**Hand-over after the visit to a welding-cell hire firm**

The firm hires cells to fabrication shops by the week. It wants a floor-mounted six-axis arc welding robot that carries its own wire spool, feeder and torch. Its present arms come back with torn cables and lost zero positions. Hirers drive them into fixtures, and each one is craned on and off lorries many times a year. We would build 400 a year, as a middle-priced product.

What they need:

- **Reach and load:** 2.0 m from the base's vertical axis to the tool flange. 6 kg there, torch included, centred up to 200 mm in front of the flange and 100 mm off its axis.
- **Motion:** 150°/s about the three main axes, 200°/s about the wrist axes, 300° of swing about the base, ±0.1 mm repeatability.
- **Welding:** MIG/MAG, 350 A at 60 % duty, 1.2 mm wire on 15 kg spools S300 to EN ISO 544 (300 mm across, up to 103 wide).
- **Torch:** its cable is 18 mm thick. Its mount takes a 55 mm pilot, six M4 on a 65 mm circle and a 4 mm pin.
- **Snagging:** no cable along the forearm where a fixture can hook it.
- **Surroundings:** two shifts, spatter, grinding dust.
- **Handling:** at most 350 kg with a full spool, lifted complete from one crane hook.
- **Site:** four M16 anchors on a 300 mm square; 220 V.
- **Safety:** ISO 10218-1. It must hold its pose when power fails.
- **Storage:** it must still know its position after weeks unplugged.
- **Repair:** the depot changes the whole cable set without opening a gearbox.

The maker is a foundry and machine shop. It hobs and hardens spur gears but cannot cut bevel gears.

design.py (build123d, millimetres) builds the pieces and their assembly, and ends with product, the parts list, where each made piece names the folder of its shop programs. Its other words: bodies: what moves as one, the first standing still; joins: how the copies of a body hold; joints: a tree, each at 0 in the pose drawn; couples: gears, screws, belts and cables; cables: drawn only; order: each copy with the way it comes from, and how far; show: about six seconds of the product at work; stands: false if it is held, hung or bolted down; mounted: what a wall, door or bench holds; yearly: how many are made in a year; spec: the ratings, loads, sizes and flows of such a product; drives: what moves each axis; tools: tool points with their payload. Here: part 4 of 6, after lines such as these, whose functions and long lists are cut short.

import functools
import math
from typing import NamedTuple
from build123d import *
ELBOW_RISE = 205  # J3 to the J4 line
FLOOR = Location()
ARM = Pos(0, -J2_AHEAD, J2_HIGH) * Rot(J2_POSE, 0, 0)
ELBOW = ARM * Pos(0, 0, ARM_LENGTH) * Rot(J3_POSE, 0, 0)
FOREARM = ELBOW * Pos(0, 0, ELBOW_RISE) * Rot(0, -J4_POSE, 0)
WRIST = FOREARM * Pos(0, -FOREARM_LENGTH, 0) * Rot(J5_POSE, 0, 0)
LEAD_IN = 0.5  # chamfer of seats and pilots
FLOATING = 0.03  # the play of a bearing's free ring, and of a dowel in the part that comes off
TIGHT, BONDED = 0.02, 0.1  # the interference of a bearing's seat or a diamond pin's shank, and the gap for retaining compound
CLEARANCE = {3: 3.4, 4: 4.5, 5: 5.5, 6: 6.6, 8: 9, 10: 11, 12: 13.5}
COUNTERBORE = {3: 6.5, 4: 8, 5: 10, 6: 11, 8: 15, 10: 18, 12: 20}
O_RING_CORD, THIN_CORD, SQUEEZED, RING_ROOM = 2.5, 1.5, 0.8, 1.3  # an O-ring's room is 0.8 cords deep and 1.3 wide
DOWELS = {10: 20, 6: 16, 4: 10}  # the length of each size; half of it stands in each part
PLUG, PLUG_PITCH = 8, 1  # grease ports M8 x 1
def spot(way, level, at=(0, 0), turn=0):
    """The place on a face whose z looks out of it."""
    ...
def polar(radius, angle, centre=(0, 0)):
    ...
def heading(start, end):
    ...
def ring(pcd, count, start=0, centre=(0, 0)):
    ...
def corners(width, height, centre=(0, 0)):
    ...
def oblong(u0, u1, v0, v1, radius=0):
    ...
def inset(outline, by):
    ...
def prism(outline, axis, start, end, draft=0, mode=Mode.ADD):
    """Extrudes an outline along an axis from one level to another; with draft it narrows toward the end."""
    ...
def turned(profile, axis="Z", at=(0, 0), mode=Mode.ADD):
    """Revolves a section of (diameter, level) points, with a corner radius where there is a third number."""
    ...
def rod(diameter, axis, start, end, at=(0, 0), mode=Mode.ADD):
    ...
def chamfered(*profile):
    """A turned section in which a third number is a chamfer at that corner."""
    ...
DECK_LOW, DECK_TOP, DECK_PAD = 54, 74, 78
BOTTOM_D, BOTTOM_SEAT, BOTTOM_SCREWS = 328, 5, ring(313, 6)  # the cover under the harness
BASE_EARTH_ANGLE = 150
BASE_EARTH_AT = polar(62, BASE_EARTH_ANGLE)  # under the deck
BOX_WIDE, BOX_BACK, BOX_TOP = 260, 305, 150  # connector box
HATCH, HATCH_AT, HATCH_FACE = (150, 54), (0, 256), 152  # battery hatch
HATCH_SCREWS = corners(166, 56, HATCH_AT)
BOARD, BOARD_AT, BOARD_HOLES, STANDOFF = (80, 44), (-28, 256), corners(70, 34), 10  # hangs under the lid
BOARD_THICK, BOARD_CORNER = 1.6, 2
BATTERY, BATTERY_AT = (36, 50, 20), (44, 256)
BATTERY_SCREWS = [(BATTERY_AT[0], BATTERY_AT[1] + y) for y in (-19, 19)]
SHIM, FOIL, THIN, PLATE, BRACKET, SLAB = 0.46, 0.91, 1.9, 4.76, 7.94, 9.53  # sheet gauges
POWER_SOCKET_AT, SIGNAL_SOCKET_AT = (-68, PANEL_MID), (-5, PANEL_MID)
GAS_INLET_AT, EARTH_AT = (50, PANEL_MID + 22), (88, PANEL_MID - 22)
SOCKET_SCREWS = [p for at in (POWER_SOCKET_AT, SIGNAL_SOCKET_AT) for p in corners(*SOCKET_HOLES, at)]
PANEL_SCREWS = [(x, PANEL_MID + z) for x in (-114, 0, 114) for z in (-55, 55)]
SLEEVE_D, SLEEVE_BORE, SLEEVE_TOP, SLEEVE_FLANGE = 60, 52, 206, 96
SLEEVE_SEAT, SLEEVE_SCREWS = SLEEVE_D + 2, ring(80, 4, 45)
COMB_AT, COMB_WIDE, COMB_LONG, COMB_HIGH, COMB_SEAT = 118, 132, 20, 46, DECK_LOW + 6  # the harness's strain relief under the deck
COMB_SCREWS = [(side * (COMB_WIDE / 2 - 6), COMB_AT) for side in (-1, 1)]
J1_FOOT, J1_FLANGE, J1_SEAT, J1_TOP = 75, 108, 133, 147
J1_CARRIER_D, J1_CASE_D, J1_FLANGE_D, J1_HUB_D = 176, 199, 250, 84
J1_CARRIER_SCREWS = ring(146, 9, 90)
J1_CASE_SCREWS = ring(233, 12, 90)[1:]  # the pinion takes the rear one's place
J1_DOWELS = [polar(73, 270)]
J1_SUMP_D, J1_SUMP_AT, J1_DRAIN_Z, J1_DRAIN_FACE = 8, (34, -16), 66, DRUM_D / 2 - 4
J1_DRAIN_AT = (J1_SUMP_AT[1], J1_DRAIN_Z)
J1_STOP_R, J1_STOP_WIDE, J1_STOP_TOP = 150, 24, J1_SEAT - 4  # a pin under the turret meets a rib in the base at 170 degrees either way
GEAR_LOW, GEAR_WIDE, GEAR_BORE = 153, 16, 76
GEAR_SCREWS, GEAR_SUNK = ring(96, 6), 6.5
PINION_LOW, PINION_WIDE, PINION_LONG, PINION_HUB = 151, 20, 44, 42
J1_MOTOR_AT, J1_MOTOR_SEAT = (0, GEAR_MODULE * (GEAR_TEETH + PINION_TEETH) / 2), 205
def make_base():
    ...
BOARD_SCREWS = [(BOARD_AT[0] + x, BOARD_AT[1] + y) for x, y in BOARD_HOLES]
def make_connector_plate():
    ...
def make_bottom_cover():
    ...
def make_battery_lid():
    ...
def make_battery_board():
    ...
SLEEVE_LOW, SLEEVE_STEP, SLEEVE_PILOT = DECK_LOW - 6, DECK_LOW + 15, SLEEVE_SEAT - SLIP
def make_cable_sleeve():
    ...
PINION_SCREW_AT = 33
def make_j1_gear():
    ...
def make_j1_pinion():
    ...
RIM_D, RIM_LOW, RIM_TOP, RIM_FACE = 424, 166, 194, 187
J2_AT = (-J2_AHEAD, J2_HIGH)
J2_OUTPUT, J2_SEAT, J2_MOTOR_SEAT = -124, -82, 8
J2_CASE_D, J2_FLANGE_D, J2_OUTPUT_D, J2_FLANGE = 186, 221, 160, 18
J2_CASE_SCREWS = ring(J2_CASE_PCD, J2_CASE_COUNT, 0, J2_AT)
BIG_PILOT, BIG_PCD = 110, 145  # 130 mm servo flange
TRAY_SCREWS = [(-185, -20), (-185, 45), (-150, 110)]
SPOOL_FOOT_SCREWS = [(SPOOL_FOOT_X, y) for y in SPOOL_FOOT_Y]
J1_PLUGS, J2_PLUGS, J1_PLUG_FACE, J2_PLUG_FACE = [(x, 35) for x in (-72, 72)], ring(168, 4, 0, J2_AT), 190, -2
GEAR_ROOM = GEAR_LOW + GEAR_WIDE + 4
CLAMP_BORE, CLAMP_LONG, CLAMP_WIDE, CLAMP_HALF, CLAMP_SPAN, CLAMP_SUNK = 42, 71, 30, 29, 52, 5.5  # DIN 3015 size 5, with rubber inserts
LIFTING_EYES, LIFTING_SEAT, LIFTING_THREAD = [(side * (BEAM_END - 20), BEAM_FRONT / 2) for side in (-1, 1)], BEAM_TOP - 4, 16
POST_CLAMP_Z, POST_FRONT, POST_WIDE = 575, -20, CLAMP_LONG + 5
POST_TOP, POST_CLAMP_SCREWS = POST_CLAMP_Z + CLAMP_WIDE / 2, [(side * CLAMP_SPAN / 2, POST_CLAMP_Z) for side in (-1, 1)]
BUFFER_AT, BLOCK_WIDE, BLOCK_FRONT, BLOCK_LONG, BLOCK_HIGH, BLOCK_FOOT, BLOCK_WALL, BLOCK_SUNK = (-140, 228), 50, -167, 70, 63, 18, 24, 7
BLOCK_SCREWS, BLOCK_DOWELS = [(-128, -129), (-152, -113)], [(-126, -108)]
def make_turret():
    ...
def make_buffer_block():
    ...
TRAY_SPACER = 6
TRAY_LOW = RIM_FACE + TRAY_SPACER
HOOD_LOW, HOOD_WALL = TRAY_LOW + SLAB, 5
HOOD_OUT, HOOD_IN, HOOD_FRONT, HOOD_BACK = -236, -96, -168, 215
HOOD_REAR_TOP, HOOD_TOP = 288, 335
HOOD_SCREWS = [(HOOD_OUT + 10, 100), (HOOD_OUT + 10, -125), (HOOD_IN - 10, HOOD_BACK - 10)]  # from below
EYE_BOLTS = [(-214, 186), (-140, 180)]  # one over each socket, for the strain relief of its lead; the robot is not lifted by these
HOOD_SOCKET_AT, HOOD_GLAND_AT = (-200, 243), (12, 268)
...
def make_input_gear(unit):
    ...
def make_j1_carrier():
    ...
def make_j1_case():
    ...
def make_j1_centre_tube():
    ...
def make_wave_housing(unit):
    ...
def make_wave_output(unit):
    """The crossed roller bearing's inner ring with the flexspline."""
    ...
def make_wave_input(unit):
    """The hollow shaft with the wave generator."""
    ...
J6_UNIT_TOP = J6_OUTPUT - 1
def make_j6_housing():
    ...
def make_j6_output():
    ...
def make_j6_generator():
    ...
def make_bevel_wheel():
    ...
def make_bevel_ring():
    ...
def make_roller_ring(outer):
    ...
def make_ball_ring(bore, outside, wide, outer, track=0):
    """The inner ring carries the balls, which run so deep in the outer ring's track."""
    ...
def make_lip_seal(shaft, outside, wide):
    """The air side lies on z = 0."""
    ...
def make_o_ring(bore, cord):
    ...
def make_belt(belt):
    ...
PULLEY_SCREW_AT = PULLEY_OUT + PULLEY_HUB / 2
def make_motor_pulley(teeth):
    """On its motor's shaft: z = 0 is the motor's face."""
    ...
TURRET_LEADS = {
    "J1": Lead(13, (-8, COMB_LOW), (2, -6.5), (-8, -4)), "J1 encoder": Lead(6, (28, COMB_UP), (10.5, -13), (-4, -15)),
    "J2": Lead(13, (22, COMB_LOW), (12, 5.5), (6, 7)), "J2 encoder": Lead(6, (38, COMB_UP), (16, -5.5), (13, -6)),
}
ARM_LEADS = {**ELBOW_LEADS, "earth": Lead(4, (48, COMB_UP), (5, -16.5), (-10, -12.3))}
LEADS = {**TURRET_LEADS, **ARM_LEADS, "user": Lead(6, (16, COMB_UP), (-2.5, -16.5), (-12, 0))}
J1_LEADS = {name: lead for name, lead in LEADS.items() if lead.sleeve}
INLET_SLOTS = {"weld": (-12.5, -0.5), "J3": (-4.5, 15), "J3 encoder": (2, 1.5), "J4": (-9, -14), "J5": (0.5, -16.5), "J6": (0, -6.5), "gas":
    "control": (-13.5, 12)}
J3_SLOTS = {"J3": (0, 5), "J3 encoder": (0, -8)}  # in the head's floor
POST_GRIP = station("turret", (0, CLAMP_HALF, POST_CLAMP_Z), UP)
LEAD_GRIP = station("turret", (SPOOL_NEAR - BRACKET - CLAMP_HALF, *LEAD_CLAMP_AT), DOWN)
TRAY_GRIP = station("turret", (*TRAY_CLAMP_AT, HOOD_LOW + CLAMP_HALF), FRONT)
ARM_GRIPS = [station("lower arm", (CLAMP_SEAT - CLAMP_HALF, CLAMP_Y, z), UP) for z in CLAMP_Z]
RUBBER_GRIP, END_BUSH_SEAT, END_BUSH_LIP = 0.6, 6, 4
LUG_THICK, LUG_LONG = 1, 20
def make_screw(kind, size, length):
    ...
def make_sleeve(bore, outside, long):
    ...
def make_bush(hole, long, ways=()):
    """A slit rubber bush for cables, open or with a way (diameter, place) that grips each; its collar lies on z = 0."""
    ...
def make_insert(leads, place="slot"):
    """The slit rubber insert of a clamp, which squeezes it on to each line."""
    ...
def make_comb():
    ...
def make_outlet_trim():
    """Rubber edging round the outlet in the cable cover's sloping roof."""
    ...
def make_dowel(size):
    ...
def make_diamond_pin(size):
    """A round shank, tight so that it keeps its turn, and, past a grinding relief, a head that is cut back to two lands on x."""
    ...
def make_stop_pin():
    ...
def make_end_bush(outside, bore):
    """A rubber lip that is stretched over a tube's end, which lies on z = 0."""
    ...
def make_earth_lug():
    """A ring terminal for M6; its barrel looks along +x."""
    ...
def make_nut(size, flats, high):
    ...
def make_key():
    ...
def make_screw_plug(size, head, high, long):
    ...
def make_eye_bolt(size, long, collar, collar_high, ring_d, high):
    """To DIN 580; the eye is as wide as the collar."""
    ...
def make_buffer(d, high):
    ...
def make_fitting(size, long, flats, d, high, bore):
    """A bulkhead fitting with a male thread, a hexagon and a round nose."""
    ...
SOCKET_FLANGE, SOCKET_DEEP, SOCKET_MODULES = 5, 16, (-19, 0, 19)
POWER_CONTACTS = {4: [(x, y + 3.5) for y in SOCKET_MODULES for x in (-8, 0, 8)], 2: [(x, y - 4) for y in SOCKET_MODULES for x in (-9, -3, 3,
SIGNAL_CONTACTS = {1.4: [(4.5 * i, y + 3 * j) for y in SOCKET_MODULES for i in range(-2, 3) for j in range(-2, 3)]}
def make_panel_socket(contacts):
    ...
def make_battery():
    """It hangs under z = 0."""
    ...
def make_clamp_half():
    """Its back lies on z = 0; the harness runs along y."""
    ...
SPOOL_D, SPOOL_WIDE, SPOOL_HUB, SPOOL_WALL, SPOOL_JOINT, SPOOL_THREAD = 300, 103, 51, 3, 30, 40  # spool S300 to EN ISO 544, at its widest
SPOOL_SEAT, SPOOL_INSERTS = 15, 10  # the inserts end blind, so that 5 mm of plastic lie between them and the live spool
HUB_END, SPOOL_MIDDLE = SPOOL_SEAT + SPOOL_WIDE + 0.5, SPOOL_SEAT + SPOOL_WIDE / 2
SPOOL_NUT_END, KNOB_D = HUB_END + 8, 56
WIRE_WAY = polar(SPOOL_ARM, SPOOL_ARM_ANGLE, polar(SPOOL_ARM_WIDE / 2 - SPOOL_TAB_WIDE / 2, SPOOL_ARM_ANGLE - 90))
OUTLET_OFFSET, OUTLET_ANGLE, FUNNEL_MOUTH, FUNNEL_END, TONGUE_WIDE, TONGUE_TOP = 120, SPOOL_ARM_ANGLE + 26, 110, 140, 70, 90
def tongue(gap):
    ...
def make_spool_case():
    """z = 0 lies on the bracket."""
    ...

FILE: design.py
def make_spool_nut():
    """It screws into the hub and keeps the spool on it."""
    with BuildPart() as nut:
        turned(chamfered((8, HUB_END - 15), (SPOOL_THREAD, HUB_END - 15, 1), (SPOOL_THREAD, HUB_END), (76, HUB_END), (76, SPOOL_NUT_END, 1),
            (8, SPOOL_NUT_END)))
        bored("+Z", SPOOL_NUT_END, ring(84, 8), 16, SPOOL_NUT_END - HUB_END)  # finger grips
    return nut.part


def make_spool_lid():
    """It goes on straight, after the wire is threaded; its notch is open and takes the tongue."""
    d, w, top, well = SPOOL_CASE_D, SPOOL_WALL, SPOOL_CASE_WIDE, KNOB_D + 24
    with BuildPart() as lid:
        turned([(well + 4, top, 3), (d - 4, top, 6), (d, SPOOL_JOINT), (d - 2 * w, SPOOL_JOINT), (d - 4 - 2 * w, top - w, 3), (well + 4 + 2 * w, top - w),
            (well + 2 * w, SPOOL_NUT_END), (9, SPOOL_NUT_END), (9, SPOOL_NUT_END + w), (well, SPOOL_NUT_END + w)])
        prism(tongue(0.5), "Z", SPOOL_JOINT, TONGUE_TOP + 0.5, mode=Mode.SUBTRACT)
    return lid.part


def make_spool_knob():
    """It holds the lid, in whose well it lies"""
    seat = SPOOL_NUT_END + SPOOL_WALL
    with BuildPart() as knob:
        turned(chamfered((0, seat - 16), (8, seat - 16, LEAD_IN), (8, seat), (KNOB_D, seat), (KNOB_D, SPOOL_CASE_WIDE, 2), (0, SPOOL_CASE_WIDE)))
        bored("+Z", SPOOL_CASE_WIDE, ring(KNOB_D + 6, 6), 16, SPOOL_CASE_WIDE - seat)
    return knob.part


def make_wire_spool():
    with BuildPart() as spool:
        tube(SPOOL_D, SPOOL_HUB + 0.5, SPOOL_SEAT, SPOOL_SEAT + SPOOL_WIDE)
        tube(SPOOL_D + 2, SPOOL_D - 16, SPOOL_SEAT + 4, SPOOL_SEAT + SPOOL_WIDE - 4, Mode.SUBTRACT)
        tube(200, SPOOL_HUB + 10, SPOOL_SEAT + 4, SPOOL_SEAT + SPOOL_WIDE, Mode.SUBTRACT)
    return spool.part


FEEDER_BASE, FEEDER_MIDDLE, FEEDER_WALL, FEEDER_SEAM = RAIL_TOP + INSULATOR, (FEEDER_FRONT + FEEDER_BACK) / 2, 3, -35
FEEDER_END = oblong(FEEDER_NEAR, FEEDER_FAR, FEEDER_LOW, FEEDER_TOP, 14)
FEEDER_SOCKETS = [(-85, 286), (-62, 286), (-70, 190)]  # control, gas and welding current, on its front
LOUVRES = [oblong(y, y + 58, z, z + 6, 2.9) for y in (188, 262) for z in range(196, 262, 13)]


def make_wire_feeder():
    with BuildPart() as case:
        prism(FEEDER_END, "Y", FEEDER_FRONT, FEEDER_BACK)
        fillet(case.faces().filter_by(Axis.Y).edges(), 4)
        prism(inset(FEEDER_END, FEEDER_WALL), "Y", FEEDER_FRONT + 5, FEEDER_BACK - 5, mode=Mode.SUBTRACT)
        seam = [oblong(FEEDER_FRONT - by, FEEDER_BACK + by, FEEDER_LOW - by, FEEDER_TOP + by, 4 + by).outer_wire() for by in (1, -1)]
        prism(Face(seam[0], seam[1:]), "X", FEEDER_SEAM - 1, FEEDER_SEAM + 1, mode=Mode.SUBTRACT)  # between the case and the hood over the rolls
        prism(oblong(FEEDER_FRONT + 10, FEEDER_BACK - 10, FEEDER_LOW + 14, FEEDER_TOP - 14, 8), "X", FEEDER_NEAR - 3, FEEDER_NEAR + 1)  # door
        for louvre in LOUVRES:
            prism(louvre, "X", FEEDER_NEAR - 3, FEEDER_NEAR + 4, mode=Mode.SUBTRACT)
        prism(oblong(FEEDER_FRONT + 25, FEEDER_BACK - 25, FEEDER_LOW + 1, ELBOW_RISE + 55, 6), "X", -22, -10)  # plate of the four rolls
        rod(76, "X", FEEDER_NEAR + 12, -21, (FEEDER_MIDDLE, ELBOW_RISE + 10))  # gear motor
        for at in corners(70, 31, (FEEDER_MIDDLE, ELBOW_RISE)):
            rod(30, "X", -11, 6, at)
        for y in (FEEDER_FRONT + 22, FEEDER_BACK - 62):  # hinges of the hood
            prism(oblong(FEEDER_SEAM - 16, FEEDER_SEAM + 16, y, y + 40, 3), "Z", FEEDER_TOP - 2, FEEDER_TOP + 2)
            rod(8, "Y", y + 2, y + 38, (FEEDER_SEAM, FEEDER_TOP + 3))
        for at in corners(FEEDER_BACK - FEEDER_FRONT - 40, FEEDER_TOP - FEEDER_LOW - 48, (FEEDER_MIDDLE, (FEEDER_LOW + FEEDER_TOP) / 2)):  # the door's screws
            rod(9, "X", FEEDER_NEAR - 5.5, FEEDER_NEAR - 2, at)
        prism(oblong(RAIL_NEAR - 2, RAIL_FAR + 10, FEEDER_FRONT + 4, FEEDER_BACK - 4, 4), "Z", FEEDER_BASE, FEEDER_LOW + 1)  # foot
        bored("-X", RAIL_NEAR - 2, [(y, FEEDER_BASE + 12) for y in range(FEEDER_FRONT + 20, FEEDER_BACK - 12, 15)], 9, 4)
        bored("-Z", FEEDER_BASE, FEEDER_THREADS, 6, 15)
        turned(chamfered((0, FEEDER_FRONT + 1), (56, FEEDER_FRONT + 1), (56, FEEDER_FRONT - 8, 1), (40, FEEDER_FRONT - 8), (40, FEEDER_FRONT - 30, 2),
            (0, FEEDER_FRONT - 30)), "Y", J4_AT)  # torch connection
        turned(chamfered((0, FEEDER_BACK - 1), (22, FEEDER_BACK - 1), (22, FEEDER_BACK + 10), (14, FEEDER_BACK + 10), (14, FEEDER_BACK + 42, 2),
            (0, FEEDER_BACK + 42)), "Y", J4_AT)  # wire inlet
        rod(3, "Y", FEEDER_FRONT - 30, FEEDER_BACK + 42, J4_AT, Mode.SUBTRACT)
        for at, d in zip(FEEDER_SOCKETS, (18, 18, 26)):
            rod(d, "Y", FEEDER_FRONT - 14, FEEDER_FRONT + 1, at)
        for z in (FEEDER_LOW + 22, FEEDER_TOP - 62):  # door catches
            prism(oblong(FEEDER_NEAR + 12, FEEDER_NEAR + 26, z, z + 26, 3), "Y", FEEDER_FRONT - 6, FEEDER_FRONT + 1)
    return case.part


# along the tool axis, from the wrist centre
MOUNT_END, CAGE_END, HOLDER_END, CLAMP_END, NECK_TIP, NOZZLE_END = 123, 215, 256, 313, 500, 565
MOUNT_D, MOUNT_SEAT, MOUNT_THREAD, CAGE_D, HOLDER_D, CLAMP_D, TORCH_D, NOZZLE_D = 92, FLANGE_FACE + 8, 76, 84, 68, 50, 18, 24
CABLE_SEAT, CAGE_FOOT = 165, MOUNT_END - 5
TOOL_SCREW_SEAT = CAGE_FOOT - AIR_GAP - 4  # the mount may be live: its flange insulates, and the screws' heads keep the gap from it


def make_mount_flange():
    with BuildPart() as flange:
        turned(chamfered((FLANGE_PILOT + 0.02, FLANGE_FACE, LEAD_IN), (MOUNT_D, FLANGE_FACE, 1), (MOUNT_D, MOUNT_END, 1), (MOUNT_THREAD, MOUNT_END),
            (MOUNT_THREAD, MOUNT_SEAT), (FLANGE_PILOT + 0.02, MOUNT_SEAT)))
        bored("+Z", MOUNT_SEAT, TOOL_SCREWS, CLEARANCE[4], MOUNT_SEAT - FLANGE_FACE)
        bored("+Z", MOUNT_SEAT, TOOL_SCREWS, COUNTERBORE[4], MOUNT_SEAT - TOOL_SCREW_SEAT)
        bored("-Z", FLANGE_FACE, TOOL_DOWELS, 4 + FLOATING, DOWELS[4] / 2 + 1)
    return flange.part


def make_mount_cage():
    with BuildPart() as cage:
        turned(chamfered((HOLDER_D, CAGE_FOOT), (MOUNT_THREAD, CAGE_FOOT, LEAD_IN), (MOUNT_THREAD, MOUNT_END), (CAGE_D, MOUNT_END),
            (CAGE_D, 188), (CAGE_D - 4, 188), (CAGE_D - 4, 192), (CAGE_D, 192), (CAGE_D, 204, 1),
                         (CAGE_D - 7, 204), (CAGE_D - 7, CAGE_END, 1), (HOLDER_D, CAGE_END)))
        for angle in range(0, 360, 45):  # windows
            with Locations(Rot(0, 0, angle)):
                prism(oblong(-9, 9, 150, 180, 8), "X", 25, CAGE_D, mode=Mode.SUBTRACT)
                rod(8, "X", CAGE_D / 2 - 3, CAGE_D, (0, 136), Mode.SUBTRACT)
    return cage.part


def make_mount_holder():
    """The disc that magnets hold in the cage, with the switch that it opens when the torch is knocked."""
    with BuildPart() as holder:
        turned(chamfered((0, CABLE_SEAT), (PASSAGE, CABLE_SEAT), (PASSAGE, 140), (HOLDER_D - 10, 140), (HOLDER_D - 10, 184), (HOLDER_D, 184),
            (HOLDER_D, HOLDER_END, 3), (0, HOLDER_END)))
    return holder.part


def make_torch_clamp():
    with BuildPart() as clamp:
        turned(chamfered((0, HOLDER_END), (CLAMP_D - 12, HOLDER_END), (CLAMP_D - 12, HOLDER_END + 22), (CLAMP_D, HOLDER_END + 24),
            (CLAMP_D, CLAMP_END, 4), (TORCH_D, CLAMP_END), (TORCH_D, CLAMP_END - 30), (0, CLAMP_END - 30)))
        bored("+Z", CLAMP_END, ring(CLAMP_D + 3, 8), 10, CLAMP_END - HOLDER_END - 20)  # finger grips
    return clamp.part

def make_torch_neck():
    with BuildPart() as neck:
        turned(chamfered((4, CLAMP_END - 30), (TORCH_D, CLAMP_END - 30), (TORCH_D, NECK_TIP - 30), (TORCH_D + 3, NECK_TIP - 30),
            (TORCH_D + 3, NECK_TIP), (TORCH_D, NECK_TIP), (TORCH_D, NECK_TIP + 25), (8, NECK_TIP + 32), (8, NOZZLE_END - 2, 2), (1.4, NOZZLE_END - 2),
            (1.4, NECK_TIP + 30), (4, NECK_TIP + 30)))
    return neck.part


def make_gas_nozzle():
    with BuildPart() as nozzle:
        turned(chamfered((TORCH_D, NECK_TIP), (NOZZLE_D, NECK_TIP, 1), (NOZZLE_D, NECK_TIP + 16), (NOZZLE_D - 2, NECK_TIP + 16),
            (NOZZLE_D - 2, NECK_TIP + 26), (NOZZLE_D, NECK_TIP + 26), (NOZZLE_D, NOZZLE_END - 16), (TORCH_D + 1, NOZZLE_END),
            (TORCH_D - 2, NOZZLE_END), (TORCH_D, NOZZLE_END - 16)))
    return nozzle.part


# ---------------------------------------------------------------- where things go
J4_SLANT, J5_SLANT, J6_SLANT = heading(J4_MOTOR_AT, J4_AT), heading(J5_MOTOR_AT, WRIST_AT), heading(J6_MOTOR_AT, WRIST_AT)
J1_MOTOR, J1_PINION = spot("-Z", J1_MOTOR_SEAT, J1_MOTOR_AT), spot("+Z", PINION_LOW, J1_MOTOR_AT, 90)
J2_MOTOR, J2_UNIT = spot("-X", J2_MOTOR_SEAT, J2_AT), spot("-X", J2_SEAT, J2_AT)
J3_MOTOR, J3_UNIT = ELBOW * spot("-X", J3_MOTOR_SEAT, turn=90), ELBOW * spot("-X", J3_SEAT, turn=90)
J4_MOTOR, J4_UNIT = ELBOW * spot("+Y", REAR_FACE, J4_MOTOR_AT, 90), ELBOW * spot("-Y", J4_SEAT, J4_AT)
J5_MOTOR, J6_MOTOR = FOREARM * spot("-X", PRONG_FLOOR, J5_MOTOR_AT, -90), FOREARM * spot("-X", PRONG_FLOOR - J6_SPACER, J6_MOTOR_AT, -90)
J4_ROTOR, J5_ROTOR, J6_ROTOR = J4_MOTOR * Rot(0, 0, -90 - J4_SLANT), J5_MOTOR * Rot(0, 0, 90 - J5_SLANT), J6_MOTOR * Rot(0, 0, 90 - J6_SLANT)
J4_SLEEVE = ELBOW * spot("+Y", J4_INPUT, J4_AT, -J4_SLANT)
J5_SHAFT, J6_AXLE = FOREARM * spot("+X", 0, WRIST_AT, J5_SLANT + J5_BELT.phase), FOREARM * spot("+X", 0, WRIST_AT, J6_SLANT + J6_BELT.phase)
HUB, WHEEL, TOOL = WRIST * spot("+X", 0), WRIST * spot("+X", 0, turn=180 / BEVEL_WHEEL), WRIST * spot("-Y", 0)
SPOOL = spot("+X", SPOOL_NEAR, SPOOL_AT)
CONDUIT_WAY = Vector(0, *polar(1, SPOOL_ARM_ANGLE))
CONDUIT_TAB = Vector(SPOOL_NEAR + SPOOL_CASE_WIDE / 2, SPOOL_AT[0] + WIRE_WAY[0], SPOOL_AT[1] + WIRE_WAY[1])
PANEL_FACE, LID_FACE = BOX_BACK + PLATE, HATCH_FACE + THIN
END_WASHER, FEEDER_WASHER, PLATE_WASHER = 1.5, 2, 0.8


class Set(NamedTuple):
    """Copies of one small piece that go in together, each along its own z."""

    piece: str
    body: str
    places: list
    long: float


def at_points(frame, way, level, points, turn=0):
    return [frame * spot(way, level, p, turn) for p in points]


def screws(body, frame, way, level, points, size, length, kind="Cap"):
    return Set(f"{kind} screw M{size}x{length}", body, at_points(frame, way, level, points), length)


def motor_screws(body, place, servo, length):
    return screws(body, place, "-Z", -servo.flange, ring(servo.pcd, 4, 45), servo.screw, length)._replace(long=servo.length + length)


def motor_plugs(joint, body, place, servo, turns=(-90, -60)):
    return {f"{joint} {piece.lower()}": Set(piece, body, [place * at * Rot(0, 0, turn)], 12)
        for piece, at, turn in zip(("Motor plug", "Encoder plug"), servo.sockets, turns)}


def dowels(body, frame, way, level, points, size):
    return Set(f"Dowel pin {size}x{DOWELS[size]}", body, [at * Pos(0, 0, -DOWELS[size] / 2) for at in at_points(frame, way, level, points)],
        DOWELS[size] / 2)


def diamond_pins(body, frame, way, level, points, size):
    """Pressed in with their lands square to the line from the joint's axis."""
    pins = dowels(body, frame, way, level, points, size)
    return pins._replace(piece=f"Diamond pin {size}x{DOWELS[size]}",
        places=[place * Rot(0, 0, heading((0, 0), at) + 90) for place, at in zip(pins.places, points)])


def pulley_screw(body, place):
    return screws(body, place, "+X", WRIST_SERVO.key_top + 4, [(0, PULLEY_SCREW_AT)], 4, 4, "Set")


def o_ring(body, mouth, bore, cord=O_RING_CORD):
    """In its room under a face, whose place looks out of it."""
    return Set(f"O-ring {bore}", body, [mouth * Pos(0, 0, -SQUEEZED * cord / 2)], 3)


def clamp_halves(body, seats, upper):
    return Set("Clamp half", body, [seat * Pos(0, 0, 2 * CLAMP_HALF) * Rot(180, 0, 0) if upper else seat for seat in seats], 70)


def earth_lug(body, seat):
    return Set("Earth lug", body, [seat], 12)


CENTRE = [(0, 0)]
POST_CLAMPS, LEAD_CLAMPS = [spot("+Y", 0, (0, POST_CLAMP_Z))], [spot("-X", SPOOL_NEAR - BRACKET, LEAD_CLAMP_AT)]
TRAY_CLAMPS, ARM_CLAMPS = [spot("+Z", HOOD_LOW, TRAY_CLAMP_AT)], at_points(ARM, "-X", CLAMP_SEAT, [(CLAMP_Y, z) for z in CLAMP_Z])
CLAMP_GRIP = 2 * CLAMP_HALF - CLAMP_SUNK
SETS = {
    "panel screws": screws("base", FLOOR, "+Y", PANEL_FACE, PANEL_SCREWS, 5, 12, "Button"),
    "power socket": Set("Panel socket", "base", at_points(FLOOR, "+Y", PANEL_FACE, [POWER_SOCKET_AT]), SOCKET_DEEP),
    "signal socket": Set("Signal socket", "base", at_points(FLOOR, "+Y", PANEL_FACE, [SIGNAL_SOCKET_AT]), SOCKET_DEEP),
    "socket screws": screws("base", FLOOR, "+Y", PANEL_FACE + SOCKET_FLANGE, SOCKET_SCREWS, 4, 10),
    "earth screw": screws("base", FLOOR, "+Y", PANEL_FACE, [EARTH_AT], 6, 12),
    "plate lug": earth_lug("base", spot("-Y", BOX_BACK, EARTH_AT, 90)),
    "base lug": earth_lug("base", spot("-Z", DECK_LOW, BASE_EARTH_AT, -BASE_EARTH_ANGLE)),
    "base earth screw": screws("base", FLOOR, "-Z", DECK_LOW - LUG_THICK, [BASE_EARTH_AT], 6, 10),
    "bottom screws": screws("base", FLOOR, "-Z", BOTTOM_SEAT - THIN, BOTTOM_SCREWS, 5, 10, "Button"),
    "comb screws": screws("base", FLOOR, "-Z", COMB_SEAT - COMB_HIGH, COMB_SCREWS, 5, 55),
    "carrier dowel": diamond_pins("base", FLOOR, "+Z", J1_FOOT, J1_DOWELS, 10),
    "J1 drain plug": Set("Grease plug", "base", at_points(FLOOR, "+X", J1_DRAIN_FACE, [J1_DRAIN_AT]), 8),
    "sleeve O-ring": o_ring("base", spot("-Z", DECK_LOW), SLEEVE_SEAT),
    "carrier O-ring": o_ring("base", spot("-Z", J1_FOOT), CARRIER_RING),
    "sleeve foot bush": Set("Harness bush", "base", [spot("-Z", SLEEVE_LOW)], 8),
    "sleeve top bush": Set("Harness bush", "base", [spot("+Z", SLEEVE_TOP)], 8),
    "lid screws": screws("base", FLOOR, "+Z", LID_FACE, HATCH_SCREWS, 4, 8, "Button"),
    "standoffs": Set("Standoff", "base", at_points(FLOOR, "-Z", HATCH_FACE, BOARD_SCREWS), STANDOFF),
    "standoff screws": screws("base", FLOOR, "+Z", LID_FACE, BOARD_SCREWS, 3, 6),
    "board screws": screws("base", FLOOR, "-Z", HATCH_FACE - STANDOFF - BOARD_THICK, BOARD_SCREWS, 3, 6),
    "battery screws": screws("base", FLOOR, "+Z", LID_FACE, BATTERY_SCREWS, 3, 6),
    "sleeve screws": screws("base", FLOOR, "-Z", SLEEVE_LOW, SLEEVE_SCREWS, 5, 16),
    "carrier screws": screws("base", FLOOR, "-Z", DECK_LOW, J1_CARRIER_SCREWS, 12, 40),
    "J1 gear screws": screws("J1 gear", FLOOR, "+Z", GEAR_LOW + GEAR_WIDE - GEAR_SUNK, GEAR_SCREWS, 6, 20),
    "pinion screw": screws("J1 rotor", J1_PINION, "+X", J1_SERVO.key_top + 6, [(0, PINION_SCREW_AT)], 6, 6, "Set"),
    "J1 case screws": screws("turret", FLOOR, "-Z", J1_FLANGE, J1_CASE_SCREWS, 10, 40),
    "J1 stop pin": Set("Stop pin", "turret", at_points(FLOOR, "-Z", J1_SEAT, [(0, -J1_STOP_R)]), 20),
    "block dowel": dowels("turret", FLOOR, "+Z", RIM_FACE, BLOCK_DOWELS, 10),
    "block screws": screws("turret", FLOOR, "+Z", RIM_FACE + BLOCK_FOOT - BLOCK_SUNK, BLOCK_SCREWS, 10, 30),
    "J1 case O-ring": o_ring("turret", spot("-Z", J1_SEAT), J1_CASE_D),
    "J2 case O-ring": o_ring("turret", J2_UNIT, J2_CASE_D),
    "J1 O-ring": o_ring("turret", spot("+Z", J1_MOTOR_SEAT, J1_MOTOR_AT), BIG_PILOT),
    "J2 O-ring": o_ring("turret", spot("+X", J2_MOTOR_SEAT, J2_AT), BIG_PILOT),
    "J1 motor screws": motor_screws("turret", J1_MOTOR, J1_SERVO, 25),
    "J2 motor screws": motor_screws("turret", J2_MOTOR, J2_SERVO, 25),
    **motor_plugs("J1", "turret", J1_MOTOR, J1_SERVO, (30, -45)),
    **motor_plugs("J2", "turret", J2_MOTOR, J2_SERVO),
    "J1 grease plugs": Set("Grease plug", "turret", at_points(FLOOR, "+Z", J1_PLUG_FACE, J1_PLUGS), 8),
    "J2 grease plugs": Set("Grease plug", "turret", at_points(FLOOR, "+X", J2_PLUG_FACE, J2_PLUGS), 8),
    "J2 case screws": screws("turret", FLOOR, "-X", J2_SEAT - J2_FLANGE, J2_CASE_SCREWS, 8, 35),
    "J2 gear screw": screws("J2 rotor", J2_UNIT, "+Z", J2_CYCLOID.gear_end, CENTRE, 8, 50),
    "tray spacers": Set("Tray spacer", "turret", at_points(FLOOR, "+Z", RIM_FACE, TRAY_SCREWS), TRAY_SPACER),
    "tray screws": screws("turret", FLOOR, "+Z", HOOD_LOW, TRAY_SCREWS, 8, 30),
    "tray clamp seat": clamp_halves("turret", TRAY_CLAMPS, False),
    "tray clamp cap": clamp_halves("turret", TRAY_CLAMPS, True),
    "tray clamp screws": screws("turret", FLOOR, "+Z", HOOD_LOW + CLAMP_GRIP, TRAY_CLAMP_SCREWS, 6, 60),
    "tray insert": Set("Harness insert", "turret", [TRAY_GRIP[1]], 30),
    "lead clamp seat": clamp_halves("turret", LEAD_CLAMPS, False),
    "lead clamp cap": clamp_halves("turret", LEAD_CLAMPS, True),
    "lead insert": Set("Lead insert", "turret", [LEAD_GRIP[1]], 30),
    "lead clamp screws": screws("turret", FLOOR, "-X", SPOOL_NEAR - BRACKET - CLAMP_GRIP, LEAD_CLAMP_SCREWS, 6, 60),
    "post clamp seat": clamp_halves("turret", POST_CLAMPS, False),
    "post clamp cap": clamp_halves("turret", POST_CLAMPS, True),
    "post insert": Set("Post insert", "turret", [POST_GRIP[1]], 30),
    "post clamp screws": screws("turret", FLOOR, "+Y", CLAMP_GRIP, POST_CLAMP_SCREWS, 6, 65),
    "cable cover screws": screws("turret", FLOOR, "-Z", TRAY_LOW, HOOD_SCREWS, 6, 25),
    "harness bush": Set("Harness bush", "turret", at_points(FLOOR, "+X", HOOD_IN - 0.5, [HARNESS_IN]), 8),
    "eye bolts": Set("Eye bolt", "turret", at_points(FLOOR, "+Z", HOOD_REAR_TOP + 3, EYE_BOLTS), 17),
    # Transport pose, from the upright one: J1 0, J2 70 back, J3 75 down, J4 0, J5 90 down. The robot then hangs on three ropes from a hook 3 m above the beam:
    # two to the lifting eyes, one on each side of the forearm, and a steadying one to the elbow's eye bolt. Its centre of gravity lies between and below the three.
    "lifting eyes": Set("Lifting eye", "turret", at_points(FLOOR, "+Z", LIFTING_SEAT, LIFTING_EYES, 90), 27),
    "bracket screws": screws("turret", FLOOR, "+Z", RIM_FACE + BRACKET, SPOOL_FOOT_SCREWS, 8, 20),
    "conduit bush": Set("Conduit bush", "turret", [Plane(CONDUIT_TAB + CONDUIT_WAY * (BRACKET_BEND + BRACKET), z_dir=CONDUIT_WAY).location], 8),
    "spool screws": screws("turret", FLOOR, "-X", SPOOL_NEAR - BRACKET, SPOOL_SCREWS, 8, 16),
    "J2 output O-ring": o_ring("lower arm", ARM * spot("-X", J2_OUTPUT), OUTPUT_RING),
    "J3 output O-ring": o_ring("lower arm", ARM * spot("-X", J3_OUTPUT, J3_AT), OUTPUT_RING),
    "J2 bolts": screws("lower arm", ARM, "-X", J2_BOLT_FLOOR, J2_BOLTS, 12, 30),
    "J2 dowel": diamond_pins("lower arm", ARM, "+X", J2_OUTPUT, J2_DOWELS, 10),
    "J3 dowel": diamond_pins("lower arm", ARM * Pos(0, *J3_AT), "+X", J3_OUTPUT, J3_DOWELS, 10),
    "J2 stop pin": Set("Stop pin", "lower arm", at_points(ARM, "+X", ARM_PIN_SEAT, [ARM_PIN_AT]), 20),
    "J3 bolts": screws("lower arm", ARM * Pos(0, *J3_AT), "-X", J3_FLOOR + J3_BOLT_SUNK, J3_BOLTS, 10, 30),
    "cap screw": screws("lower arm", ARM, "-X", J3_FLOOR - THIN, [J3_AT], 8, 12, "Button"),
    "arm clamp seats": clamp_halves("lower arm", ARM_CLAMPS, False),
    "arm clamp caps": clamp_halves("lower arm", ARM_CLAMPS, True),
    "arm clamp screws": screws("lower arm", ARM, "-X", CLAMP_SEAT - CLAMP_GRIP, CLAMP_SCREWS, 6, 60),
    "arm lug": earth_lug("lower arm", ARM * spot("-X", CLAMP_SEAT, ARM_EARTH_AT, 90)),
    "arm earth screw": screws("lower arm", ARM, "-X", CLAMP_SEAT - LUG_THICK, [ARM_EARTH_AT], 6, 10),
    "arm inserts": Set("Harness insert", "lower arm", [place for _, place in ARM_GRIPS], 70),
    "J3 case screws": screws("elbow", ELBOW, "-X", J3_SEAT - J3_FLANGE, J3_CASE_SCREWS, 6, 30),
    "J3 gear screw": screws("J3 rotor", J3_UNIT, "+Z", J3_CYCLOID.gear_end, CENTRE, 8, 50),
    "J3 case O-ring": o_ring("elbow", J3_UNIT, J3_CASE_D, THIN_CORD),
    "J3 O-ring": o_ring("elbow", ELBOW * spot("+X", J3_MOTOR_SEAT), MID_PILOT),
    "J3 motor screws": motor_screws("elbow", J3_MOTOR, J3_SERVO, 25),
    **motor_plugs("J3", "elbow", J3_MOTOR, J3_SERVO),
    "J3 drain plug": Set("Grease plug", "elbow", at_points(ELBOW, "-Z", -J3_PLUG_FACE, [J3_PLUG_AT]), 8),
    "J3 fill plug": Set("Grease plug", "elbow", at_points(ELBOW, "+Y", J3_PLUG_FACE, [J3_PLUG_AT]), 8),
    "elbow eye bolt": Set("Eye bolt", "elbow", at_points(ELBOW, "+Z", ELBOW_EYE_FACE, [ELBOW_EYE_AT]), 17),
    "rear bushes": Set("Lead bush", "elbow", at_points(ELBOW, "+Y", HEAD_BACK - 1.1, HEAD_OUTLETS), 12),
    "floor bush": Set("J3 lead bush", "elbow", at_points(ELBOW, "-Z", HEAD_LOW + 0.1, [J3_LEADS_AT]), 12),
    "stop screws": screws("elbow", ELBOW, "-Z", STOP_SEAT - STOP_THICK, STOP_SCREWS, 10, 40),
    "J4 case screws": screws("elbow", ELBOW, "-Y", J4_SEAT - WAVE_32.flange, J4_CASE_SCREWS, 5, 25),
    "J4 input screws": screws("J4 input", J4_SLEEVE, "+Z", J4_PULLEY_WEB, ring(WAVE_32.input_pcd, 6), 4, 45),
    "J4 motor screws": motor_screws("elbow", J4_MOTOR, J4_SERVO, 12),
    "J4 pulley screw": pulley_screw("J4 rotor", J4_ROTOR),
    "J4 plate washers": Set("Plate washer", "elbow", at_points(ELBOW, "+Y", REAR_FACE + PLATE, J4_PLATE_SCREWS), 2),
    "J4 plate screws": screws("elbow", ELBOW, "+Y", REAR_FACE + PLATE + PLATE_WASHER, J4_PLATE_SCREWS, 4, 12),
    "rear cover screws": screws("elbow", ELBOW, "+Y", REAR_COVER_BACK - 14, REAR_COVER_SCREWS, 4, 30),
    "elbow bush": Set("Elbow bush", "elbow", [ELBOW * HARNESS_INLET * Pos(0, 0, 0.6)], 8),
    "side cover screws": screws("elbow", ELBOW, "-X", SIDE_COVER_FACE + 30, SIDE_COVER_SCREWS, 5, 40),
    "feeder pad screws": screws("elbow", ELBOW, "+Z", RAIL_TOP, FEEDER_PAD_SCREWS, 8, 20),
    "insulator screws": screws("elbow", ELBOW, "-Z", FEEDER_PAD, INSULATOR_SCREWS, 6, 16),
    "feeder washers": Set("Feeder washer", "elbow", at_points(ELBOW, "-Z", RAIL_TOP, FEEDER_SCREWS), 2),
    "feeder screws": screws("elbow", ELBOW, "-Z", RAIL_TOP - FEEDER_WASHER, FEEDER_SCREWS, 6, 30),
    "J4 output screws": screws("forearm", FOREARM, "-Y", J4_OUTPUT - 12, ring(WAVE_32.output_pcd, WAVE_32.output_count), 5, 20),
    "liner front bush": Set("Liner bush", "forearm", [FOREARM * spot("-Y", LINER_FRONT)], END_BUSH_SEAT),
    "liner rear bush": Set("Liner bush", "forearm", [FOREARM * spot("+Y", LINER_FRONT + LINER_LONG)], END_BUSH_SEAT),
    "neck screws": screws("forearm", FOREARM, "-Y", NECK_SCREW_SEAT, NECK_ROOT_SCREWS, 6, 30),
    "root dowel": dowels("forearm", FOREARM, "-Y", NECK_ROOT, NECK_ROOT_DOWELS, 6),
    "collar dowel": dowels("forearm", FOREARM, "-Y", NECK_END, NECK_END_DOWELS, 6),
    "collar screws": screws("forearm", FOREARM, "-Y", COLLAR_FRONT, NECK_END_SCREWS, 6, 25),
    "J5 case screws": screws("forearm", FOREARM, "+X", J5_SEAT + WAVE_20.flange, J5_CASE_SCREWS, 3, 14),
    "J5 input screws": screws("J5 input", J5_SHAFT, "-Z", J5_PULLEY_WEB, ring(WAVE_20.input_pcd, 6), 3, 8),
    "J5 motor screws": motor_screws("forearm", J5_MOTOR, WRIST_SERVO, 12),
    "J6 motor screws": motor_screws("forearm", J6_MOTOR, WRIST_SERVO, 12),
    "J5 pulley screw": pulley_screw("J5 rotor", J5_ROTOR),
    "J6 pulley screw": pulley_screw("J6 rotor", J6_ROTOR),
    "J5 plate washers": Set("Plate washer", "forearm", at_points(FOREARM, "-X", PRONG_FLOOR - PLATE, J5_PLATE_SCREWS), 2),
    "J5 plate screws": screws("forearm", FOREARM, "-X", PRONG_FLOOR - PLATE - PLATE_WASHER, J5_PLATE_SCREWS, 4, 12),
    "J6 spacers": Set("Plate spacer", "forearm", at_points(FOREARM, "-X", PRONG_FLOOR, J6_PLATE_SCREWS), 50),
    "J6 plate washers": Set("Plate washer", "forearm", at_points(FOREARM, "-X", PRONG_FLOOR - J6_SPACER - PLATE, J6_PLATE_SCREWS), 2),
    "J6 plate screws": screws("forearm", FOREARM, "-X", PRONG_FLOOR - J6_SPACER - PLATE - PLATE_WASHER, J6_PLATE_SCREWS, 4, 25),
    "forearm cover screws": screws("forearm", FOREARM, "-X", SIDE_SCREW_SEAT, SIDE_SCREWS, 4, 20),
    "wrist lead bush": Set("Wrist lead bush", "forearm", at_points(FOREARM, "-Z", BOX_LOW + 1.7, [LEAD_HOLE_AT]), 6),
    "motor cover screws": screws("forearm", FOREARM, "+X", CAP_END - 32, END_COVER_SCREWS, 4, 30),
    "pulley washer": Set("End washer", "J6 input", at_points(J6_AXLE, "-Z", J6_PULLEY_WEB, CENTRE), 5),
    "pulley end screw": screws("J6 input", J6_AXLE, "-Z", J6_PULLEY_WEB - END_WASHER, CENTRE, 4, 10),
    "generator washer": Set("End washer", "J6 input", at_points(J6_AXLE, "+Z", GENERATOR_END, CENTRE), 10),
    "generator end screw": screws("J6 input", J6_AXLE, "+Z", GENERATOR_END + END_WASHER, CENTRE, 4, 10),

    "J5 output screws": screws("wrist", HUB, "+Z", ADAPTER_FACE - ADAPTER_SUNK, ring(WAVE_20.output_pcd, WAVE_20.output_count), 4, 10),
    "J6 unit screws": screws("wrist", HUB, "+Z", J6_UNIT_TOP - J6_UNIT_SUNK, J6_UNIT_SCREWS, 3, 20),
    "wrist O-ring": o_ring("wrist", WRIST * spot("-X", ADAPTER_FACE), WRIST_SPIGOT, THIN_CORD),
    "nose O-ring": Set("O-ring 95 thin", "wrist", [TOOL * spot("-Z", (NOSE_END + NOSE_RING_ROOM[1]) / 2)], 8),
    "wrist screws": screws("wrist", WRIST, "+X", WRIST_FACE, WRIST_SCREWS, 4, 45),
    "nose screws": screws("wrist", TOOL, "+Z", NOSE_COVER_END - NOSE_SUNK, ROLLER_OUTER_SCREWS, 4, 35),
    "wrist plug": Set("Grease plug", "wrist", at_points(WRIST, "+Z", WRIST_PLUG_FACE, [WRIST_PLUG_AT]), 8),
    "outlet plug": Set("Grease plug", "wrist", at_points(WRIST, "-Z", -WRIST_PLUG_FACE, [WRIST_PLUG_AT]), 8),
    "wrist dowel": dowels("wrist", HUB, "+Z", ADAPTER_FACE, WRIST_DOWELS, 4),
    "wheel screws": screws("bevel wheel", WHEEL, "+Z", -WHEEL_FRONT, J6_OUTPUT_SCREWS, 4, 10),
    "ring screws": screws("flange", TOOL, "-Z", RING_FRONT, ROLLER_INNER_SCREWS, 4, 50),
    "guide bush": Set("Guide bush", "flange", [TOOL * spot("-Z", GUIDE_FROM)], END_BUSH_SEAT),
    "tool dowel": dowels("flange", TOOL, "+Z", FLANGE_FACE, TOOL_DOWELS, 4),
    "tool screws": screws("flange", TOOL, "+Z", TOOL_SCREW_SEAT, TOOL_SCREWS, 4, 12),
}


def placed(piece, solid):
    return [place * solid for each in SETS.values() if each.piece == piece for place in each.places]


def fastener(kind, size, length):
    return placed(f"{kind} screw M{size}x{length}", make_screw(kind, size, length))


def copies(use):
    """The names of a set's copies; a piece's copies are numbered through all its sets."""
    piece, uses = SETS[use].piece, list(SETS)
    before = sum(len(SETS[other].places) for other in uses[: uses.index(use)] if SETS[other].piece == piece)
    return [f"{piece}-{before + k + 1}" for k in range(len(SETS[use].places))]


if __name__ == "__main__":
    motor_plate, shaft_key, pulley_20 = make_motor_plate(), make_key(), make_motor_pulley(J5_BELT.small)
    stator, rotor, brake, encoder = (make(WRIST_SERVO) for make in (make_stator, make_rotor, make_brake, make_encoder))
    assembly = Compound(children=[
        FLOOR * make_base(),  # Base-1
        FLOOR * make_connector_plate(),  # Connector plate-1
        spot("+Y", PANEL_FACE, GAS_INLET_AT) * make_fitting(14, 16, 17, 15, 20, 6),  # Gas inlet-1
        spot("-Y", BOX_BACK, GAS_INLET_AT) * make_nut(14, 17, 4),  # Inlet nut-1
        spot("-Y", BOX_BACK - LUG_THICK, EARTH_AT) * make_nut(6, 10, 5.2),  # Earth nut-1
        FLOOR * make_bottom_cover(),  # Bottom cover-1
        FLOOR * make_comb(),  # Cable comb-1
        FLOOR * make_battery_lid(),  # Battery lid-1
        spot("-Z", HATCH_FACE - STANDOFF, BOARD_AT) * make_battery_board(),  # Battery board-1
        Pos(*BATTERY_AT, HATCH_FACE) * make_battery(),  # Battery-1
        FLOOR * make_cable_sleeve(),  # Cable sleeve-1
        FLOOR * make_j1_carrier(),  # J1 reducer carrier-1
        FLOOR * make_j1_case(),  # J1 reducer case-1
        FLOOR * make_j1_centre_tube(),  # J1 reducer input-1
        Pos(0, 0, GEAR_LOW) * make_j1_gear(),  # J1 gear-1
        J1_PINION * make_j1_pinion(),  # J1 pinion-1
        FLOOR * make_turret(),  # Turret-1
        spot("-Z", GEAR_ROOM + 8.5) * make_lip_seal(SLEEVE_D, 80, 8),  # Sleeve seal-1
        J1_MOTOR * make_stator(J1_SERVO),  # J1 motor stator-1
        J1_MOTOR * Rot(0, 0, -90) * make_rotor(J1_SERVO),  # J1 motor rotor-1
        J1_MOTOR * make_brake(J1_SERVO),  # J1 motor brake-1
        J1_MOTOR * make_encoder(J1_SERVO),  # J1 motor encoder-1
        FLOOR * make_cable_tray(),  # Cable tray-1
        FLOOR * make_cable_cover(),  # Cable cover-1
        FLOOR * make_outlet_trim(),  # Outlet trim-1
        FLOOR * make_buffer_block(),  # Buffer block-1
        spot("-Y", BLOCK_FRONT, BUFFER_AT) * make_buffer(45, 24),  # Buffer-1
        spot("+Y", HOOD_BACK - 1, HOOD_SOCKET_AT) * make_fitting(20, 10, 42, 34, 46, 12),  # User socket-1
        spot("+Y", HOOD_BACK - 1, WELD_SOCKET_AT) * make_fitting(24, 16, 30, 28, 22, 13),  # Welding socket-1
        spot("-X", HOOD_OUT + 2, HOOD_GLAND_AT) * make_fitting(12, 8, 17, 13, 58, 6),  # Spare gland-1
        FLOOR * make_spool_bracket(),  # Spool bracket-1
        SPOOL * make_spool_case(),  # Spool enclosure-1
        SPOOL * make_wire_spool(),  # Wire spool-1
        SPOOL * make_spool_lid(),  # Spool lid-1
        SPOOL * make_spool_nut(),  # Spool nut-1
        SPOOL * make_spool_knob(),  # Spool knob-1
        J2_UNIT * make_cycloid_case(J2_CYCLOID),  # J2 reducer case-1
        ARM * spot("-X", J2_SEAT) * make_cycloid_output(J2_CYCLOID),  # J2 reducer output-1
        J2_UNIT * make_input_gear(J2_CYCLOID),  # J2 reducer input-1
        J2_MOTOR * make_stator(J2_SERVO),  # J2 motor stator-1
        J2_MOTOR * make_rotor(J2_SERVO),  # J2 motor rotor-1
        J2_MOTOR * make_brake(J2_SERVO),  # J2 motor brake-1
        J2_MOTOR * make_encoder(J2_SERVO),  # J2 motor encoder-1
        ARM * make_lower_arm(),  # Lower arm-1
        ARM * make_j3_cap(),  # J3 cap-1
        J3_UNIT * make_cycloid_case(J3_CYCLOID),  # J3 reducer case-1
        ARM * spot("-X", J3_SEAT, J3_AT) * make_cycloid_output(J3_CYCLOID),  # J3 reducer output-1
        J3_UNIT * make_input_gear(J3_CYCLOID),  # J3 reducer input-1
        J3_MOTOR * make_stator(J3_SERVO),  # J3 motor stator-1
        J3_MOTOR * make_rotor(J3_SERVO),  # J3 motor rotor-1
        J3_MOTOR * make_brake(J3_SERVO),  # J3 motor brake-1
        J3_MOTOR * make_encoder(J3_SERVO),  # J3 motor encoder-1
        ELBOW * make_elbow_housing(),  # Elbow housing-1
        ELBOW * make_elbow_side_cover(),  # Elbow side cover-1
        ELBOW * make_elbow_rear_cover(),  # Elbow rear cover-1
        ELBOW * spot("+Y", REAR_COVER_BACK - COVER_WALL, J4_AT) * make_sleeve(LINER_D + 0.2, STEADY_D + TIGHT, STEADY_LONG),  # Liner bearing-1
        ELBOW * make_stop_plate(),  # Stop plate-1
        ELBOW * spot("-Z", STOP_SEAT - STOP_THICK, (STOP_BUFFER_X, STOP_Y)) * make_buffer(30, 20),  # Elbow buffer-1
        ELBOW * spot("+Z", TOP_PLUG_FACE, TOP_PLUG_AT) * make_screw_plug(20, 44, 5, 9),  # Access plug-1
        J4_UNIT * make_wave_housing(WAVE_32),  # J4 reducer housing-1
        FOREARM * spot("-Y", J4_SEAT) * make_wave_output(WAVE_32),  # J4 reducer output-1
        J4_UNIT * Rot(0, 0, J4_SLANT) * make_wave_input(WAVE_32),  # J4 reducer input-1
        J4_SLEEVE * make_j4_pulley(),  # J4 pulley-1
        J4_SLEEVE * Pos(0, 0, J4_BEARING_AT) * make_ball_ring(60, 78, 10, False, 2),  # J4 bearing inner ring-1
        J4_SLEEVE * Pos(0, 0, J4_BEARING_AT) * make_ball_ring(60, 78, 10, True, 2),  # J4 bearing outer ring-1
        ELBOW * spot("-Y", GUARD_END, J4_AT) * make_j4_guard(),  # J4 guard-1
        J4_MOTOR * make_stator(J4_SERVO),  # J4 motor stator-1
        J4_ROTOR * make_rotor(J4_SERVO),  # J4 motor rotor-1
        J4_MOTOR * make_brake(J4_SERVO),  # J4 motor brake-1
        J4_MOTOR * make_encoder(J4_SERVO),  # J4 motor encoder-1
        J4_ROTOR * make_motor_pulley(J4_BELT.small),  # J4 motor pulley-1
        ELBOW * spot("-Y", REAR_FACE + PLATE, J4_MOTOR_AT) * motor_plate,  # Motor plate-1
        ELBOW * spot("+Y", REAR_FACE + BELT_OUT, J4_MOTOR_AT, -J4_SLANT) * make_belt(J4_BELT),  # J4 belt-1
        ELBOW * make_feeder_bracket(),  # Feeder bracket-1
        ELBOW * make_feeder_insulator(),  # Feeder insulator-1
        ELBOW * Pos(FEEDER_SHIFT, 0, 0) * make_wire_feeder(),  # Wire feeder-1
        FOREARM * spot("-Y", J4_OUTPUT) * make_j4_flange(),  # J4 flange-1
        FOREARM * spot("+Y", LINER_FRONT) * make_j4_liner(),  # J4 liner-1
        FOREARM * make_forearm_neck(),  # Forearm neck-1
        FOREARM * make_forearm_body(),  # Forearm body-1
        FOREARM * make_forearm_cover(),  # Forearm cover-1
        FOREARM * make_motor_cover(),  # Motor cover-1
        *[place * stator for place in (J5_MOTOR, J6_MOTOR)],  # Wrist motor stator
        *[place * rotor for place in (J5_ROTOR, J6_ROTOR)],  # Wrist motor rotor
        *[place * brake for place in (J5_MOTOR, J6_MOTOR)],  # Wrist motor brake
        *[place * encoder for place in (J5_MOTOR, J6_MOTOR)],  # Wrist motor encoder
        *[place * pulley_20 for place in (J5_ROTOR, J6_ROTOR)],  # Wrist motor pulley
        FOREARM * spot("+X", PRONG_FLOOR - PLATE, J5_MOTOR_AT) * motor_plate,  # Motor plate-2
        FOREARM * spot("-X", PRONG_FLOOR - J6_SPACER, J6_MOTOR_AT, 180) * motor_plate,  # Motor plate-3
        FOREARM * spot("+X", J5_BELT_X, J5_MOTOR_AT, J5_SLANT) * make_belt(J5_BELT),  # J5 belt-1
        FOREARM * spot("+X", J6_BELT_X, J6_MOTOR_AT, J6_SLANT) * make_belt(J6_BELT),  # J6 belt-1
        FOREARM * spot("+X", J5_SEAT, WRIST_AT) * make_wave_housing(WAVE_20),  # J5 reducer housing-1
        HUB * Pos(0, 0, J5_SEAT) * make_wave_output(WAVE_20),  # J5 reducer output-1
        J5_SHAFT * Pos(0, 0, J5_SEAT) * make_wave_input(WAVE_20),  # J5 reducer input-1
        J5_SHAFT * make_j5_pulley(),  # J5 pulley-1
        J6_AXLE * make_j6_pulley(),  # J6 pulley-1
        J6_AXLE * make_j6_shaft(),  # J6 shaft-1
        *[J6_AXLE * Pos(SHAFT_D / 2 - SHAFT_KEY_DEEP, 0, z) * shaft_key for z in SHAFT_KEYS],  # Key
        *[J6_AXLE * Pos(0, 0, z) * make_ball_ring(SHAFT_D, 21, 5, False) for z in (J5_INPUT, INNER_BEARING)],  # Shaft bearing inner ring
        *[J6_AXLE * Pos(0, 0, z) * make_ball_ring(SHAFT_D, 21, 5, True) for z in (J5_INPUT, INNER_BEARING)],  # Shaft bearing outer ring
        HUB * make_wrist_adapter(),  # Wrist adapter-1
        HUB * make_bearing_retainer(),  # Bearing retainer-1
        J6_AXLE * make_seal_sleeve(),  # Seal sleeve-1
        HUB * Pos(0, 0, SEAL_FLOOR) * make_lip_seal(*SHAFT_SEAL),  # Shaft seal-1
        HUB * make_j6_housing(),  # J6 reducer housing-1
        WHEEL * make_j6_output(),  # J6 reducer output-1
        J6_AXLE * make_j6_generator(),  # J6 reducer input-1
        WHEEL * Rot(180, 0, 0) * make_bevel_wheel(),  # Bevel wheel-1
        WHEEL * make_wheel_shim(),  # Wheel shim-1
        WRIST * make_wrist_body(),  # Wrist body-1
        TOOL * Pos(0, 0, NOSE_ROOM - GUIDE_SEAL_WIDE - 0.5) * make_lip_seal(GUIDE_D, GUIDE_SEAL_D, GUIDE_SEAL_WIDE),  # Guide seal-1
        TOOL * make_bevel_ring(),  # Bevel ring-1
        TOOL * make_ring_shim(),  # Ring shim-1
        TOOL * make_guide_tube(),  # Guide tube-1
        TOOL * make_roller_ring(False),  # Flange bearing inner ring-1
        TOOL * make_roller_ring(True),  # Flange bearing outer ring-1
        TOOL * make_nose_cover(),  # Nose cover-1
        TOOL * spot("-Z", NOSE_COVER_END) * make_lip_seal(FLANGE_NECK, NOSE_SEAL_D, NOSE_SEAL_WIDE),  # Flange seal-1
        TOOL * make_tool_flange(),  # Tool flange-1
        TOOL * make_mount_flange(),  # Torch mount flange-1
        TOOL * make_mount_cage(),  # Collision mount cage-1
        TOOL * make_mount_holder(),  # Collision mount holder-1
        TOOL * make_torch_clamp(),  # Torch clamp-1
        TOOL * make_torch_neck(),  # Torch neck-1
        TOOL * make_gas_nozzle(),  # Gas nozzle-1
        *placed("Panel socket", make_panel_socket(POWER_CONTACTS)),  # Panel socket
        *placed("Signal socket", make_panel_socket(SIGNAL_CONTACTS)),  # Signal socket
        *placed("Standoff", make_nut(3, 5.5, STANDOFF)),  # Standoff
        *placed("O-ring 48", make_o_ring(OUTPUT_RING, O_RING_CORD)),  # O-ring 48
        *placed("O-ring 62", make_o_ring(SLEEVE_SEAT, O_RING_CORD)),  # O-ring 62
        *placed("O-ring 93", make_o_ring(WRIST_SPIGOT, THIN_CORD)),  # O-ring 93
        *placed("O-ring 95", make_o_ring(MID_PILOT, O_RING_CORD)),  # O-ring 95
        *placed("O-ring 95 thin", make_o_ring(ROLLER_D, THIN_CORD)),  # O-ring 95 thin
        *placed("O-ring 110", make_o_ring(BIG_PILOT, O_RING_CORD)),  # O-ring 110
        *placed("O-ring 133", make_o_ring(J3_CASE_D, THIN_CORD)),  # O-ring 133
        *placed("O-ring 186", make_o_ring(J2_CASE_D, O_RING_CORD)),  # O-ring 186
        *placed("O-ring 199", make_o_ring(J1_CASE_D, O_RING_CORD)),  # O-ring 199
        *placed("Motor plug", make_motor_plug(POWER_PLUG)),  # Motor plug
        *placed("Encoder plug", make_motor_plug(ENCODER_PLUG)),  # Encoder plug
        *placed("Stop pin", make_stop_pin()),  # Stop pin
        *placed("Dowel pin 4x10", make_dowel(4)),  # Dowel pin 4x10
        *placed("Dowel pin 6x16", make_dowel(6)),  # Dowel pin 6x16
        *placed("Dowel pin 10x20", make_dowel(10)),  # Dowel pin 10x20
        *placed("Diamond pin 10x20", make_diamond_pin(10)),  # Diamond pin 10x20
        *placed("Grease plug", make_screw_plug(PLUG, 12, 3, 8)),  # Grease plug
        *placed("Tray spacer", make_sleeve(8.4, 20, TRAY_SPACER)),  # Tray spacer
        *placed("Plate spacer", make_sleeve(4.3, 8, J6_SPACER)),  # Plate spacer
        *placed("End washer", make_sleeve(4.3, 16, END_WASHER)),  # End washer
        *placed("Feeder washer", make_sleeve(6.4, 15, FEEDER_WASHER)),  # Feeder washer
        *placed("Plate washer", make_sleeve(4.3, 9, PLATE_WASHER)),  # Plate washer
        *placed("Harness bush", make_bush(HARNESS_HOLE, 8)),  # Harness bush
        *placed("Elbow bush", make_bush(ELBOW_HARNESS_HOLE, 8, [(LEADS[name].d, (u, -v)) for name, (u, v) in INLET_SLOTS.items()])),  # Elbow bush
        *placed("J3 lead bush", make_bush(J3_LEAD_HOLE, 12, [(LEADS[name].d, (u, -v)) for name, (u, v) in J3_SLOTS.items()])),  # J3 lead bush
        *placed("Harness insert", make_insert(ARM_LEADS)),  # Harness insert
        *placed("Lead insert", make_insert(TURRET_LEADS)),  # Lead insert
        *placed("Post insert", make_insert(J1_LEADS, "sleeve")),  # Post insert
        *placed("Conduit bush", make_bush(CONDUIT_HOLE, 8)),  # Conduit bush
        *placed("Lead bush", make_bush(LEAD_HOLE, 12)),  # Lead bush
        *placed("Wrist lead bush", make_bush(WRIST_LEAD_HOLE, 6)),  # Wrist lead bush
        *placed("Eye bolt", make_eye_bolt(10, 17, 25, 8, 45, 45)),  # Eye bolt
        *placed("Lifting eye", make_eye_bolt(LIFTING_THREAD, 27, 35, 12, 63, 62)),  # Lifting eye
        *placed("Liner bush", make_end_bush(LINER_D, LINER_D - 2 * LINER_WALL)),  # Liner bush
        *placed("Guide bush", make_end_bush(GUIDE_D, PASSAGE)),  # Guide bush
        *placed("Clamp half", make_clamp_half()),  # Clamp half
        *placed("Earth lug", make_earth_lug()),  # Earth lug
        *fastener("Button", 4, 8),  # Button screw M4x8
        *fastener("Button", 5, 10),  # Button screw M5x10
        *fastener("Button", 5, 12),  # Button screw M5x12
        *fastener("Button", 8, 12),  # Button screw M8x12
        *fastener("Cap", 3, 6),  # Cap screw M3x6
        *fastener("Cap", 3, 8),  # Cap screw M3x8
        *fastener("Cap", 3, 14),  # Cap screw M3x14
        *fastener("Cap", 3, 20),  # Cap screw M3x20
        *fastener("Cap", 4, 10),  # Cap screw M4x10
        *fastener("Cap", 4, 12),  # Cap screw M4x12
        *fastener("Cap", 4, 20),  # Cap screw M4x20
        *fastener("Cap", 4, 25),  # Cap screw M4x25
        *fastener("Cap", 4, 30),  # Cap screw M4x30
        *fastener("Cap", 4, 35),  # Cap screw M4x35
        *fastener("Cap", 4, 45),  # Cap screw M4x45
        *fastener("Cap", 4, 50),  # Cap screw M4x50
        *fastener("Cap", 5, 12),  # Cap screw M5x12
        *fastener("Cap", 5, 16),  # Cap screw M5x16
        *fastener("Cap", 5, 20),  # Cap screw M5x20
        *fastener("Cap", 5, 25),  # Cap screw M5x25
        *fastener("Cap", 5, 40),  # Cap screw M5x40
        *fastener("Cap", 5, 55),  # Cap screw M5x55
        *fastener("Cap", 6, 10),  # Cap screw M6x10
        *fastener("Cap", 6, 12),  # Cap screw M6x12
        *fastener("Cap", 6, 16),  # Cap screw M6x16
        *fastener("Cap", 6, 20),  # Cap screw M6x20
        *fastener("Cap", 6, 25),  # Cap screw M6x25
        *fastener("Cap", 6, 30),  # Cap screw M6x30
        *fastener("Cap", 6, 60),  # Cap screw M6x60
        *fastener("Cap", 6, 65),  # Cap screw M6x65
        *fastener("Cap", 8, 16),  # Cap screw M8x16
        *fastener("Cap", 8, 20),  # Cap screw M8x20
        *fastener("Cap", 8, 25),  # Cap screw M8x25
        *fastener("Cap", 8, 30),  # Cap screw M8x30
        *fastener("Cap", 8, 35),  # Cap screw M8x35
        *fastener("Cap", 8, 50),  # Cap screw M8x50
        *fastener("Cap", 10, 30),  # Cap screw M10x30
        *fastener("Cap", 10, 40),  # Cap screw M10x40
